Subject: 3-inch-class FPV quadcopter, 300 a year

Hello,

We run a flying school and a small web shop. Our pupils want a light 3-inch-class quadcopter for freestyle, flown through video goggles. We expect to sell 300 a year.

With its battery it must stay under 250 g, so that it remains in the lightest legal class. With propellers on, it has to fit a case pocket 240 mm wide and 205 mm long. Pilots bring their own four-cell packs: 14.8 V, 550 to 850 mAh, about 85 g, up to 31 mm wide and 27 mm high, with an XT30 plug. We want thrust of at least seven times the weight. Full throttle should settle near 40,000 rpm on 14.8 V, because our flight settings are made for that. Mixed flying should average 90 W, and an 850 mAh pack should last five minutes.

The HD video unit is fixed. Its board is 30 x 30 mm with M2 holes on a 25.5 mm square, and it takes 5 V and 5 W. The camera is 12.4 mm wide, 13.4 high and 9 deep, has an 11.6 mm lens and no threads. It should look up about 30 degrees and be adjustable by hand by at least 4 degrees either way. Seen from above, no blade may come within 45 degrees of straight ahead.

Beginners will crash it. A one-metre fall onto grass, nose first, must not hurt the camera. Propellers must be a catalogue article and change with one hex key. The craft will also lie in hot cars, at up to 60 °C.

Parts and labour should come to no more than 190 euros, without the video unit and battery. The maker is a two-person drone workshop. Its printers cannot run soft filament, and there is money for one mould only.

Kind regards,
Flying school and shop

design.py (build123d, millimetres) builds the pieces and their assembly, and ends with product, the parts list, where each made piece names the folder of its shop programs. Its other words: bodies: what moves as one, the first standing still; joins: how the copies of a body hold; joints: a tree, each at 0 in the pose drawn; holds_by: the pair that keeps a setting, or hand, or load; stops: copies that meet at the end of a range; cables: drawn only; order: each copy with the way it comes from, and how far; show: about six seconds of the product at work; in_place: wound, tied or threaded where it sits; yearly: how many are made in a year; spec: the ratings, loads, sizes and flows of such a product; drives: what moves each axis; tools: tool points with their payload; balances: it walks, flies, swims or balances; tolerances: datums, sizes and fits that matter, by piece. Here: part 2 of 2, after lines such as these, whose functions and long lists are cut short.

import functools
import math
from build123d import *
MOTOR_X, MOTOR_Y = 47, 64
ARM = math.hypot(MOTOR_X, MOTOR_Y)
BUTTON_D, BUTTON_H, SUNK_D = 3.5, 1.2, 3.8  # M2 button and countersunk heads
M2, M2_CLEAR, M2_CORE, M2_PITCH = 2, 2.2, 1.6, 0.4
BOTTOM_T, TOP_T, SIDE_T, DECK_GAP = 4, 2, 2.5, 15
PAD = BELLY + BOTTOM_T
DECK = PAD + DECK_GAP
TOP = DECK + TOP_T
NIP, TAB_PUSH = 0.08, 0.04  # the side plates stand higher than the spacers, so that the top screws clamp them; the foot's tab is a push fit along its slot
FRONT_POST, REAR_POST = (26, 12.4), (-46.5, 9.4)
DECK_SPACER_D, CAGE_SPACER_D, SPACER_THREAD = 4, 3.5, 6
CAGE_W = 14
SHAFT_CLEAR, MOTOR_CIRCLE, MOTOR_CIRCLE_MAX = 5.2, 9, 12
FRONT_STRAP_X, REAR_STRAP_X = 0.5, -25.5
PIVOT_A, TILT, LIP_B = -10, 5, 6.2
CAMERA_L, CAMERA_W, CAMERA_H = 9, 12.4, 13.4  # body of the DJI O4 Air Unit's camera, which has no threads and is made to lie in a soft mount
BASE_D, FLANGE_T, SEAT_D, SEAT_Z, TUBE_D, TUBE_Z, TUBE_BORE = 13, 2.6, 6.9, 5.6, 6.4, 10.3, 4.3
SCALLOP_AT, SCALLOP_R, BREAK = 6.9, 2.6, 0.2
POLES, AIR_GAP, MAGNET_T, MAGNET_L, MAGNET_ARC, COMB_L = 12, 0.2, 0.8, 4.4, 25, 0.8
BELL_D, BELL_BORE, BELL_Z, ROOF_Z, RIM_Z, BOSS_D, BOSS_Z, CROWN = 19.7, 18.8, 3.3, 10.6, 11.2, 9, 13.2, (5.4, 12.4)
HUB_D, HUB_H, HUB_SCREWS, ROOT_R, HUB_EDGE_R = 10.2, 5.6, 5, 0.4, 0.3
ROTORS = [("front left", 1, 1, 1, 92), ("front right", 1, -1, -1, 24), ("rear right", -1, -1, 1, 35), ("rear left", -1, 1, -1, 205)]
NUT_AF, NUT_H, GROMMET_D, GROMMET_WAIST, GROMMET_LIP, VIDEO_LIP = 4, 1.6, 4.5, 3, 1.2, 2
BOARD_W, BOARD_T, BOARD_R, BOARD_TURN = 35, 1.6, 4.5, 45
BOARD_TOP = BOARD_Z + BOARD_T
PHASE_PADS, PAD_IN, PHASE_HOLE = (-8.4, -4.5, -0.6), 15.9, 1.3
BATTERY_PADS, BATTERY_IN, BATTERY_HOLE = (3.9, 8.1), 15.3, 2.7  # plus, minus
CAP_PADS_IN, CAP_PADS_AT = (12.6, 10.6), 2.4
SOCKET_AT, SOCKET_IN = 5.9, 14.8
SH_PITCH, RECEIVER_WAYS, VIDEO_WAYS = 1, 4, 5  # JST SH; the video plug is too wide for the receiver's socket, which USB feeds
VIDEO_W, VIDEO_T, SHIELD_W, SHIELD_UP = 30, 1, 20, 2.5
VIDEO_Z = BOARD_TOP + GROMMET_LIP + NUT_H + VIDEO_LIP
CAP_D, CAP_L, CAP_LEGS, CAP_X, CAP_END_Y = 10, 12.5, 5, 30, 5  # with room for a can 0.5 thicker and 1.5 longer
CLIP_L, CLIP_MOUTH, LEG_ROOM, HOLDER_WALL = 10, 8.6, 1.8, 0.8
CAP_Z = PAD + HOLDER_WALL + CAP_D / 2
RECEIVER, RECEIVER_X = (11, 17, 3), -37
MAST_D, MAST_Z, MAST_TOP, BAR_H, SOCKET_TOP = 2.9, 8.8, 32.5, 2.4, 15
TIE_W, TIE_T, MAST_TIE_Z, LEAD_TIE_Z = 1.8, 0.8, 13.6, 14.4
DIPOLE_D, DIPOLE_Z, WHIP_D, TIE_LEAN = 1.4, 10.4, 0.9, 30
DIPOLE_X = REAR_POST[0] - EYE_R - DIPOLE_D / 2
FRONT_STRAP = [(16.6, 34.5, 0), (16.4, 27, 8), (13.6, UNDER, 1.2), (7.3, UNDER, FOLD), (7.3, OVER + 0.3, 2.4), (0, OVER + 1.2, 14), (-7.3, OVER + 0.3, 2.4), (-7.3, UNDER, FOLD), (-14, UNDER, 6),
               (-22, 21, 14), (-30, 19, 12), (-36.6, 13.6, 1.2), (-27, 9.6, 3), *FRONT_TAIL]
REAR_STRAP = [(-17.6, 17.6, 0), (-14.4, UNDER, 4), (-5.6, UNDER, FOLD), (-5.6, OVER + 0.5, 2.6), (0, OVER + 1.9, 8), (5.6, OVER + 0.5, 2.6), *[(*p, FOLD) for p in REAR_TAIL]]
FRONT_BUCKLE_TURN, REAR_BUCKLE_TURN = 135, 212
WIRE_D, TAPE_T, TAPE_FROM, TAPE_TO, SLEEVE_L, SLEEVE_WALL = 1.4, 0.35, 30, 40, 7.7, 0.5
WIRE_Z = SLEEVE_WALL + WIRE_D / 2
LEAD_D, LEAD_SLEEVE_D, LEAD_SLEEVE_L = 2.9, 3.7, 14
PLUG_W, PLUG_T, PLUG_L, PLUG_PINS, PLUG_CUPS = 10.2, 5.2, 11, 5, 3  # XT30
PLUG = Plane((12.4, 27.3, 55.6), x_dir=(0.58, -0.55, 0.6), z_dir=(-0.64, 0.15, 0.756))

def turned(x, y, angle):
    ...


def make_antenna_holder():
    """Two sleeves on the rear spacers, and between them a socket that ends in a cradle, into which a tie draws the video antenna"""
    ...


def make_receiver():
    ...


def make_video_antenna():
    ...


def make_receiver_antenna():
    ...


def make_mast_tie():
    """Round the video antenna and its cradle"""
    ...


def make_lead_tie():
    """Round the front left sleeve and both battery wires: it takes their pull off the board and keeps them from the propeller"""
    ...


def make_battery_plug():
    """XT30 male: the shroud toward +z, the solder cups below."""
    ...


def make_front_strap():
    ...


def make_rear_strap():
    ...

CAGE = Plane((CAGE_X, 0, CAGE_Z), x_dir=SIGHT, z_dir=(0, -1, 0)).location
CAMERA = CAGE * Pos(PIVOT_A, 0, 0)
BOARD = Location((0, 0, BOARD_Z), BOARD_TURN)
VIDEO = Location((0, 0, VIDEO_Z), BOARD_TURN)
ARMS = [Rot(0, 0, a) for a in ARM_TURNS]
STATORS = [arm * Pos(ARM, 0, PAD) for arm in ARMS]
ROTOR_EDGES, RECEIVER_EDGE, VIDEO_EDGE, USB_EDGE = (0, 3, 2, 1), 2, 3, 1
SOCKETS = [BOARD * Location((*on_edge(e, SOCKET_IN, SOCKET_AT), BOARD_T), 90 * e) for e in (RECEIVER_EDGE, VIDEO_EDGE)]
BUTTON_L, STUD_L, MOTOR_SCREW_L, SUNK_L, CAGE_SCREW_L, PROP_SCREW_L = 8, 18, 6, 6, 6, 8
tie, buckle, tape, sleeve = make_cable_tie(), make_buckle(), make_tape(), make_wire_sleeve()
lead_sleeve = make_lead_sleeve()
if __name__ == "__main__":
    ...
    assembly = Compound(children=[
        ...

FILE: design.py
        Pos(RECEIVER_X, 0, PAD) * make_receiver(),  # Receiver-1
        Pos(REAR_POST[0], 0, PAD) * make_antenna_holder(),  # Antenna holder-1
        Pos(REAR_POST[0], 0, MAST_Z) * make_video_antenna(),  # Video antenna-1
        Pos(DIPOLE_X, 0, DIPOLE_Z) * make_receiver_antenna(),  # Receiver antenna-1
        *[Pos(REAR_POST[0], s * REAR_POST[1], DIPOLE_Z) * Rot(s * TIE_LEAN, 0, 0) * tie for s in (1, -1)],  # Cable tie
        Location((REAR_POST[0], 0, MAST_TIE_Z), 180) * make_mast_tie(),  # Mast tie-1
        Pos(*FRONT_POST, LEAD_TIE_Z) * Rot(0, TIE_LEAN, 0) * make_lead_tie(),  # Lead tie-1
        Plane.YZ.offset(FRONT_STRAP_X).location * make_front_strap(),  # Front strap-1
        Plane.YZ.offset(FRONT_STRAP_X).location * Location(FRONT_STRAP[0][:2], FRONT_BUCKLE_TURN) * buckle,  # Front buckle-1
        Plane.YZ.offset(REAR_STRAP_X).location * make_rear_strap(),  # Rear strap-1
        Plane.YZ.offset(REAR_STRAP_X).location * Location(REAR_STRAP[0][:2], REAR_BUCKLE_TURN) * buckle,  # Rear buckle-1
        *[arm * tape for arm in ARMS],  # Wire tape
        *[motor * sleeve for motor in STATORS],  # Wire sleeve
        PLUG.location * make_battery_plug(),  # Battery plug-1
        PLUG.location * Pos(PLUG_PINS / 2, 0, 0) * lead_sleeve,  # Plus sleeve-1
        PLUG.location * Pos(-PLUG_PINS / 2, 0, 0) * lead_sleeve,  # Minus sleeve-1
    ])


# ================================================================ the product
UP, DOWN, LEFT, RIGHT = [0, 0, 1], [0, 0, -1], [0, 1, 0], [0, -1, 0]


def at(place, *point):
    return [round(v, 3) for v in (place * Pos(*point)).position]


def way(place, *direction):
    return [round(b - a, 3) for a, b in zip(at(place, 0, 0, 0), at(place, *direction))]


def copies(name, count, group=0):
    return [f"{name}-{group * count + k + 1}" for k in range(count)]


def put(names, side, travel):
    return {"put": [names] if isinstance(names, str) else names, "from": side, "travel": travel}


def m2_thread(male, start, end):
    return {"male": male, "d": M2, "pitch": M2_PITCH, "from": list(start), "to": list(end)}


def standoff(d, length):
    return {"bought": f"round aluminium standoff M2 x {length}, {d} across", "material": "aluminium", "finish": "#1c1c1c anodised aluminium",
            "threads": [m2_thread(False, (0, 0, a), (0, 0, b)) for a, b in ((0, SPACER_THREAD), (length, length - SPACER_THREAD))]}


def bought_screw(kind, length, finish, start=0, lock="thread lock"):
    return {"bought": f"{kind} screw M2x{length}, {lock}", "material": "steel", "finish": finish, "threads": [m2_thread(True, (0, 0, start), (0, 0, -length))]}


def stator_parts(i):
    return [*[f"{name}-{i + 1}" for name in ("Motor base", "Stator core", "Stator winding", "Wire sleeve")], *copies("Bearing outer ring", 2, i)]


def rotor_parts(i):
    return [*[f"{name}-{i + 1}" for name in ("Rotor bell", "Motor shaft", "Rotor flux ring", "Thrust washer", "Shaft clip")], *copies("Rotor magnet", POLES, i), *copies("Bearing inner ring", 2, i)]


def propeller_of(i):
    return f"Propeller {'CCW' if ROTORS[i][3] > 0 else 'CW'}-{i // 2 + 1}"


def cable(d, finish, *through):
    return {"d": d, "finish": finish, "through": [list(p) if isinstance(p[0], str) else ["frame", *p] for p in through]}


def phase_wires(i):
    """Three wires from the winding's tails, along the arm, to their pads."""
    arm, edge = ARMS[i], BOARD * Rot(0, 0, 90 * ROTOR_EDGES[i])
    inward, high, low = way(arm, -1, 0, 0), PAD + WIRE_Z, PAD + WIRE_D / 2 + 0.05
    return [cable(WIRE_D, "black rubber", *[(at(arm, r, k * WIRE_D, z), inward) for r, z in ((ARM - SCALLOP_AT, high), (ARM - SCALLOP_AT - SLEEVE_L - 1, high), (54, low), (TAPE_TO + 1, low), (TAPE_FROM - 0.5, low))],
                  (at(edge, BOARD_W / 2 - 0.4, pad, BOARD_T + WIRE_D / 2 + 0.05), way(edge, -1, 0, 0)), (at(edge, PAD_IN, pad, BOARD_T + WIRE_D / 2), way(edge, -1, 0, 0)))
            for k, pad in zip((-1, 0, 1), PHASE_PADS)]


def battery_wire(pole, *bends):
    x, top = (0.5 - pole) * PLUG_PINS, PLUG.location
    return cable(LEAD_D, "black rubber", (at(BOARD, BATTERY_IN, BATTERY_PADS[pole], BOARD_T + LEAD_D / 2), way(BOARD, 1, -0.2, 0)), *bends,
                 (at(top, x, 0, -LEAD_SLEEVE_L - 1), way(top, 0, 0, 1)), (at(top, x, 0, -PLUG_CUPS), way(top, 0, 0, 1)))


def capacitor_wire(pole, finish):
    y, z = CAP_END_Y + LEG_ROOM / 2, CAP_Z + (0.5 - pole) * CAP_LEGS
    return cable(WIRE_D, finish, ([CAP_X - 0.3, y, z], [-1, 0, 0]), ([CAP_X - 5.5, y, z], [-1, 0, 0]), ([19.5, y - 0.2 - 1.2 * pole, 13.4 - 1.8 * pole], [-1, 0, 0.5 * pole]), ([15, 7.2 - 2 * pole, 13], [-1, 0.2, 0]),
                 (at(BOARD, CAP_PADS_IN[pole], CAP_PADS_AT - 3.5, BOARD_T + 3.4), way(BOARD, 0, 1, 0)), (at(BOARD, CAP_PADS_IN[pole], CAP_PADS_AT, BOARD_T), DOWN))


HARNESS = list(zip((-1.5, -0.5, 0.5, 1.5), ("red rubber", "black rubber", "yellow rubber", "white rubber")))  # 5 V, ground, two serial lines
RECEIVER_WIRES = [cable(0.8, finish, (at(SOCKETS[0], 4, y, 1.5), way(SOCKETS[0], 1, 0, 0)), (at(SOCKETS[0], 7.8 + 0.8 * y, 0.7 * y - 1, -1.4), way(SOCKETS[0], 0, -0.4, -1)), (at(SOCKETS[0], 4.6 + 1.1 * y, -6, -3.8), way(SOCKETS[0], -0.5, -1, 0)),
                        ([RECEIVER_X + RECEIVER[0] / 2, -y - 1, PAD + 1.5], [-1, 0, 0])) for y, finish in HARNESS]
VIDEO_SHIFT = (RECEIVER_WAYS - VIDEO_WAYS) * SH_PITCH / 2  # the video plug's last way stays empty
VIDEO_WIRES = [cable(0.8, finish, (at(SOCKETS[1], 4, y + VIDEO_SHIFT, 1.5), way(SOCKETS[1], 1, 0, 0)), (at(SOCKETS[1], 7, y, 4.3), UP),
                     (at(SOCKETS[1], 4, y, VIDEO_Z - BOARD_TOP + 2.2), way(SOCKETS[1], -1, 0, 0)), (at(SOCKETS[1], 0, y, VIDEO_Z - BOARD_TOP + 2.2), way(SOCKETS[1], -1, 0, 0))) for y, finish in HARNESS]
SOCKET_COPIES, PLUG_COPIES = ["Signal socket-1", "Video socket-1"], ["Signal plug-1", "Video plug-1"]
CARBON = {"material": "phenolic laminate", "finish": "#262626 plastic"}
FILAMENT, SOFT = "PETG", "TPU"
MOTOR = "brushless outrunner motor 1504, 3600 KV, 14.8 V 13 A, sensorless (back-EMF), balanced"
PROPELLER = {"material": "PC", "finish": "#f2452c plastic"}
HD_CAMERA, HD_UNIT = "HD FPV camera module O4, 12.4 x 13.4", "HD video transmitter 5.8 GHz, 30 x 30, 5 V 5 W"
TIE = {"material": "PA6", "finish": "black plastic", "flexible": True}
NYLON_NUT = {"bought": "nylon hexagon nut M2", "material": "PA6", "finish": "black plastic", "threads": [m2_thread(False, (0, 0, 0), (0, 0, NUT_H))]}

product = {
    "name": "FPV quadcopter drone",
    "yearly": 300,
    "balances": True,
    "pieces": {
        "Bottom plate": {"folder": "bottom_plate", **CARBON},
        "Top plate": {"folder": "top_plate", "material": CARBON["material"], "finish": "#3c3c3c plastic"},
        "Camera plate": {"folder": "camera_plate", **CARBON},
        "Camera mount": {"folder": "camera_mount", "material": SOFT, "finish": "#3f93f0 plastic"},
        "Antenna holder": {"folder": "antenna_holder", "material": FILAMENT, "finish": "black plastic"},
        "Capacitor cap": {"folder": "capacitor_cap", "material": FILAMENT, "finish": "black plastic"},
        "Control board": {"folder": "control_board", "material": "FR4", "finish": "black plastic"},
        "Deck spacer": standoff(DECK_SPACER_D, DECK_GAP),
        "Cage spacer": standoff(CAGE_SPACER_D, CAGE_W),
        "Propeller CCW": {"bought": "three-blade propeller 3.5 x 2 inch, T-mount, CCW", **PROPELLER},
        "Propeller CW": {"bought": "three-blade propeller 3.5 x 2 inch, T-mount, CW", **PROPELLER},
        "Motor base": {"bought": MOTOR, "material": "aluminium", "finish": "#1c1c1c anodised aluminium",
                       "threads": [m2_thread(False, (*p, 0), (*p, FLANGE_T)) for p in (turned(MOTOR_CIRCLE / 2, 0, 45 + 90 * k) for k in range(4))]},
        "Rotor bell": {"bought": MOTOR, "material": "aluminium", "finish": "#2f55d4 anodised aluminium",
                       "threads": [m2_thread(False, (s * HUB_SCREWS / 2, 0, BOSS_Z), (s * HUB_SCREWS / 2, 0, ROOF_Z)) for s in (1, -1)]},
        "Rotor flux ring": {"bought": MOTOR, "material": "steel", "finish": "#e6b422 zinc steel"},
        "Motor shaft": {"bought": MOTOR, "material": "stainless steel", "finish": "stainless steel"},
        "Stator core": {"bought": MOTOR, "material": "electrical steel", "finish": "#24452f paint", "grams": 2.1},
        "Stator winding": {"bought": MOTOR, "material": "copper", "finish": "copper", "grams": 1.5},
        "Wire sleeve": {"bought": MOTOR, "material": "rubber", "finish": "#333333 rubber"},
        "Rotor magnet": {"bought": MOTOR, "material": "neodymium", "finish": "nickel", "grams": 0.09},
        "Bearing outer ring": {"bought": MOTOR, "material": "steel", "finish": "steel", "grams": 0.13},
        "Bearing inner ring": {"bought": MOTOR, "material": "steel", "finish": "steel", "grams": 0.06},
        "Thrust washer": {"bought": MOTOR, "material": "brass", "finish": "brass"},
        "Shaft clip": {"bought": MOTOR, "material": "steel", "finish": "blackened steel"},
        "Propeller screw": bought_screw("socket cap", PROP_SCREW_L, "blackened steel", lock="nylon patch"),  # liquid lock would crack the hub
        "Motor screw": bought_screw("button head socket", MOTOR_SCREW_L, "stainless steel"),
        "Cage screw": bought_screw("button head socket", CAGE_SCREW_L, "stainless steel"),
        "Spacer screw": bought_screw("button head socket", BUTTON_L, "stainless steel"),
        "Board screw": bought_screw("button head socket", STUD_L, "stainless steel"),
        "Top screw": bought_screw("countersunk socket", SUNK_L, "stainless steel", (M2 - SUNK_D) / 2),
        "Stud nut": {"bought": "ISO4032 M2"},
        "Nylon nut": NYLON_NUT,
        "Board grommet": {"bought": "silicone damping grommet M2, 4 high", "material": "silicone", "finish": "#f08a1c rubber"},
        "Video grommet": {"bought": "silicone damping grommet M2, 4.2 high", "material": "silicone", "finish": "black rubber"},
        "Signal socket": {"bought": "socket JST SM04B-SRSS-TB, 1 A", "material": "PA6", "finish": "#d8d0b8 plastic", "grams": 0.1},
        "Signal plug": {"bought": "plug JST SHR-04V-S, 1 A", "material": "PA6", "finish": "white plastic", "grams": 0.05},
        "Video socket": {"bought": "socket JST SM05B-SRSS-TB, 1 A", "material": "PA6", "finish": "#d8d0b8 plastic", "grams": 0.12},
        "Video plug": {"bought": "plug JST SHR-05V-S, 1 A", "material": "PA6", "finish": "white plastic", "grams": 0.06},
        "Video transmitter": {"bought": HD_UNIT, "material": "FR4", "finish": "black plastic", "grams": 3},
        "Video shield": {"bought": HD_UNIT, "material": "steel", "finish": "dark grey paint", "grams": 2.1},
        "Camera": {"bought": HD_CAMERA, "material": "PC", "finish": "black plastic", "grams": 2.8},
        "Camera lens": {"bought": HD_CAMERA, "material": "glass", "finish": "#4a3c30 glass", "grams": 0.3},
        "Video antenna": {"bought": "sleeve antenna 5.8 GHz", "material": "PVC", "finish": "black plastic", "grams": 0.7},
        "Receiver": {"bought": "radio receiver 2.4 GHz, 5 V 0.5 W, in heat shrink", "material": "FR4", "finish": "black plastic", "grams": 0.8},
        "Receiver antenna": {"bought": "T antenna 2.4 GHz", "material": "PVC", "finish": "#c9cf7a plastic", "grams": 0.6},
        "Cable tie": {"bought": "cable tie 1.8 x 71", **TIE},
        "Mast tie": {"bought": "cable tie 1.8 x 60", **TIE},
        "Lead tie": {"bought": "cable tie 1.8 x 80", **TIE},
        "Capacitor": {"bought": "low-ESR polymer capacitor 470 uF 35 V, 10x12.5", "material": "aluminium", "finish": "#20282a plastic", "grams": 1.4},
        "Battery plug": {"bought": "battery plug XT30 male, 30 A", "material": "PA6", "finish": "black plastic", "grams": 1.2},
        "Plus sleeve": {"bought": "heat shrink sleeve 3.5 mm, red", "material": "rubber", "finish": "#dc2a20 rubber"},
        "Minus sleeve": {"bought": "heat shrink sleeve 3.5 mm, black", "material": "rubber", "finish": "black rubber"},
        "Wire tape": {"bought": "cloth harness tape 10 mm", "material": "fabric", "finish": "black fabric"},
        "Front strap": {"bought": "battery strap 10 x 150 with buckle, front", "material": "fabric", "finish": "black fabric", "grams": 1.4},
        "Front buckle": {"bought": "battery strap 10 x 150 with buckle, front", "material": "steel", "finish": "#d9bd8a brass", "grams": 0.5},
        "Rear strap": {"bought": "battery strap 10 x 150 with buckle, rear", "material": "fabric", "finish": "black fabric", "grams": 1.4},
        "Rear buckle": {"bought": "battery strap 10 x 150 with buckle, rear", "material": "steel", "finish": "#d9bd8a brass", "grams": 0.5},
    },
    "bodies": {"frame": ["Bottom plate-1"], "camera": ["Camera-1", "Camera lens-1"],
               **{f"{r[0]} rotor": [*rotor_parts(i), propeller_of(i), *copies("Propeller screw", 2, i)] for i, r in enumerate(ROTORS)}},
    "joins": [*[[tape, "Bottom plate-1", "glue"] for tape in copies("Wire tape", 4)],  # the tape's own adhesive
              *[[plate, deck, "press"] for plate in copies("Camera plate", 2) for deck in ("Bottom plate-1", "Top plate-1")],  # the foot's tab is pushed in, and the shoulders are pressed between the decks
              *[[post, holder, "press"] for k, holder in enumerate(("Capacitor cap-1", "Antenna holder-1")) for post in copies("Deck spacer", 2, k)], ["Capacitor-1", "Capacitor cap-1", "snap"],
              *[[socket, "Control board-1", "solder"] for socket in SOCKET_COPIES],
              *[[plug, socket, "press"] for plug, socket in zip(PLUG_COPIES, SOCKET_COPIES)],  # the connector's friction lock, which a fingernail undoes
              ["Receiver-1", "Bottom plate-1", "glue"],  # double-sided tape
              ["Mast tie-1", "Video antenna-1", "tie"], ["Mast tie-1", "Antenna holder-1", "tie"], ["Lead tie-1", "Capacitor cap-1", "tie"],
              *[[f"Cable tie-{n}", held, "tie"] for n in (1, 2) for held in ("Antenna holder-1", "Receiver antenna-1")],
              ["Plus sleeve-1", "Battery plug-1", "crimp"], ["Minus sleeve-1", "Battery plug-1", "crimp"]],  # shrunk on with hot air
    "joints": [*[{"name": name, "type": "hinge", "on": "frame", "moves": f"{name} rotor", "at": [sx * MOTOR_X, sy * MOTOR_Y, PAD + SEAT_Z], "axis": [0, 0, hand]} for name, sx, sy, hand, _ in ROTORS],
               {"name": "camera tilt", "type": "hinge", "on": "frame", "moves": "camera", "at": at(CAMERA, 0, 0, 0), "axis": RIGHT, "range": [-TILT, TILT], "holds_by": ["Camera mount-1", "Camera-1"]}],  # set by hand, and held by the soft mount's grip
    "stops": [{"joint": "camera tilt", "at": end, "between": ["Camera-1", "Camera mount-1"]} for end in (-TILT, TILT)],
    "drives": [{"joint": r[0], "by": [f"Stator core-{i + 1}", f"Rotor flux ring-{i + 1}"], "rated": 0.014, "peak": 0.029, "speed": 240000} for i, r in enumerate(ROTORS)],
    "tolerances": {"Camera plate": {"features": [{"at": [FRONT_POST[0] + 2.5, DECK + NIP, SIDE_T / 2], "place": 0.03}]}},
    "tools": [{"on": "Top plate-1", "at": [0, 0, TOP], "payload_kg": 0.085}],  # the battery
    # Rails. Battery, 14.8 V (16.8 full), through the XT30 plug: 3 A in a hover, 6 A in flight, 54 A for two seconds at full throttle, which warms the plug's contacts by 30 K.
    #        On it: four bridges of 13 A peak each, the capacitor, the 5 V converter and the gate regulator. The controller reads current and voltage,
    #        and eases the throttle after two seconds over the plug's 30 A; as on all such craft there is no fuse.
    #        12 V, 0.1 A from a regulator that bears 35 V, over the surge diode's 29: the four gate drivers (20 mA).
    #        5 V, 2 A from the converter: video transmitter with camera (1 A), by a four-wire harness with its serial line, on a five-way plug. USB never feeds it.
    #        4.6 V, by a diode each from the 5 V rail and from USB: receiver (0.1 A) by a like harness on a four-way plug, and the 3.3 V regulator (0.1 A).
    #        3.3 V, 0.5 A from that regulator: flight controller, gyro, current amplifier and the four drive controllers.
    # Each motor hangs on its own bridge by three wires, which also bring back its back-EMF. Camera and antennas hang on coaxial leads. The radio disarms; the plug isolates.
    "cables": [*[wire for i in range(4) for wire in phase_wires(i)],
               battery_wire(0, ([15, 16.2, 11.6], [1, 0.25, 0.15]), ([26.4, 17.2, 20.2], [0.62, 0.08, 0.78]), ([30.6, 23.4, 32.6], [-0.1, 0.4, 1])),
               battery_wire(1, ([12.5, 19.2, 12.4], [1, 0.1, 0.35]), ([22, 19.2, 19], [0.68, 0.05, 0.72]), ([26.8, 24.2, 30.4], [-0.05, 0.45, 1])),
               capacitor_wire(0, "red rubber"), capacitor_wire(1, "black rubber"), *RECEIVER_WIRES, *VIDEO_WIRES,
               cable(1.2, "black rubber", (at(VIDEO, VIDEO_W / 2, -SOCKET_AT, VIDEO_T + 0.7), way(VIDEO, 1, -1.2, 0)), ([22, 3, 16.5], [1, -0.5, 0.15]), ([CAP_X, 0.4, 17.2], [1, -0.1, 0]),
                     ("camera", at(CAMERA, -CAMERA_L / 2, 1.5, 0), way(CAMERA, 1, -0.3, 0))),
               cable(1.1, "#808080 rubber", (at(VIDEO, -VIDEO_W / 2, SOCKET_AT, VIDEO_T + 0.7), way(VIDEO, -1, 1.2, 0)), ([-20, -5.6, 15], [-1, 0.1, -0.1]), ([-31, -3, 14.7], [-1, 0.3, -0.1]), ([-40.5, 0, 9.6], [-1, 0, -0.5]),
                     ([REAR_POST[0] + 0.3, 0, MAST_Z - 0.55], [-1, 0, 0])),
               cable(1.1, "#808080 rubber", ([RECEIVER_X - 1, 4, PAD + RECEIVER[2] + 0.55], [-1, 0, 0]), ([DIPOLE_X + 3.5, 4, 8.8], [-1, 0, 0]), ([DIPOLE_X - 0.9, 3, DIPOLE_Z - 1.6], [-1, -0.4, 0.2]))],
    "order": [{"group": "control", "steps": [{"put": ["Control board-1"]}, put(SOCKET_COPIES, UP, 5), put(copies("Board grommet", 4), UP, 6)]},
              {"group": "video", "steps": [{"put": ["Video transmitter-1", "Video shield-1"]}, put(copies("Video grommet", 4), UP, 6)]},
              {"group": "capacitor", "steps": [{"put": ["Capacitor cap-1"]}, put("Capacitor-1", UP, 16)]},
              {"group": "lead", "steps": [{"put": ["Battery plug-1"]}, put(["Plus sleeve-1", "Minus sleeve-1"], way(PLUG.location, 0, 0, -1), 6)]},
              {"group": "cage", "steps": [{"put": ["Camera mount-1"]}, put(["Camera-1", "Camera lens-1"], way(CAGE, -1, 0, 0), 22), put(copies("Cage spacer", 2), LEFT, 18),
                                          put("Camera plate-1", LEFT, 6), put(copies("Cage screw", 2), LEFT, 8), put("Camera plate-2", RIGHT, 6), put(copies("Cage screw", 2, 1), RIGHT, 8)]},
              {"put": ["Bottom plate-1"]}, put(copies("Board screw", 4), DOWN, 20), put(copies("Stud nut", 4), UP, 16), put(copies("Deck spacer", 4), UP, 5), put(copies("Spacer screw", 4), DOWN, 10),
              *[step for i in range(4) for step in (put(stator_parts(i) + rotor_parts(i), UP, 6), put(copies("Motor screw", 4, i), DOWN, 8))],
              put("@control", UP, 16), put(copies("Nylon nut", 4), UP, 12), {"put": copies("Wire tape", 4), "in_place": "wound"},
              put("@lead", UP, 5), put("@capacitor", UP, 18), put("Receiver-1", UP, 18), put("Antenna holder-1", UP, 18), put("Video antenna-1", UP, 14), put("Receiver antenna-1", [-1, 0, 0], 8),
              {"put": [*copies("Cable tie", 2), "Mast tie-1", "Lead tie-1"], "in_place": "tied"}, *[put(plug, way(place, 1, 0, 0), 4) for plug, place in zip(PLUG_COPIES, SOCKETS)],
              put("@video", UP, 10), put(copies("Nylon nut", 4, 1), UP, 6), put("@cage", UP, 32), put("Top plate-1", UP, 14), put(copies("Top screw", 4), UP, 8),
              {"put": ["Front strap-1", "Front buckle-1"], "in_place": "threaded"}, {"put": ["Rear strap-1", "Rear buckle-1"], "in_place": "threaded"},
              put([propeller_of(i) for i in range(4)], UP, 8), put(copies("Propeller screw", 8), UP, 10)],
    "show": [{"move": {"camera tilt": TILT}, "seconds": 0.6}, {"move": {"camera tilt": -TILT}, "seconds": 0.6},
             {"move": {"camera tilt": 0, **{r[0]: 360 for r in ROTORS}}, "seconds": 1.3},
             {"move": {r[0]: 2160 for r in ROTORS}, "seconds": 2, "steady": True},
             {"move": {r[0]: 3600 + 360 * r[3] for r in ROTORS}, "seconds": 1.5, "steady": True}],
    "spec": {"grams": 115, "volts": 14.8, "watts": 90, "rpm": 40000},
}
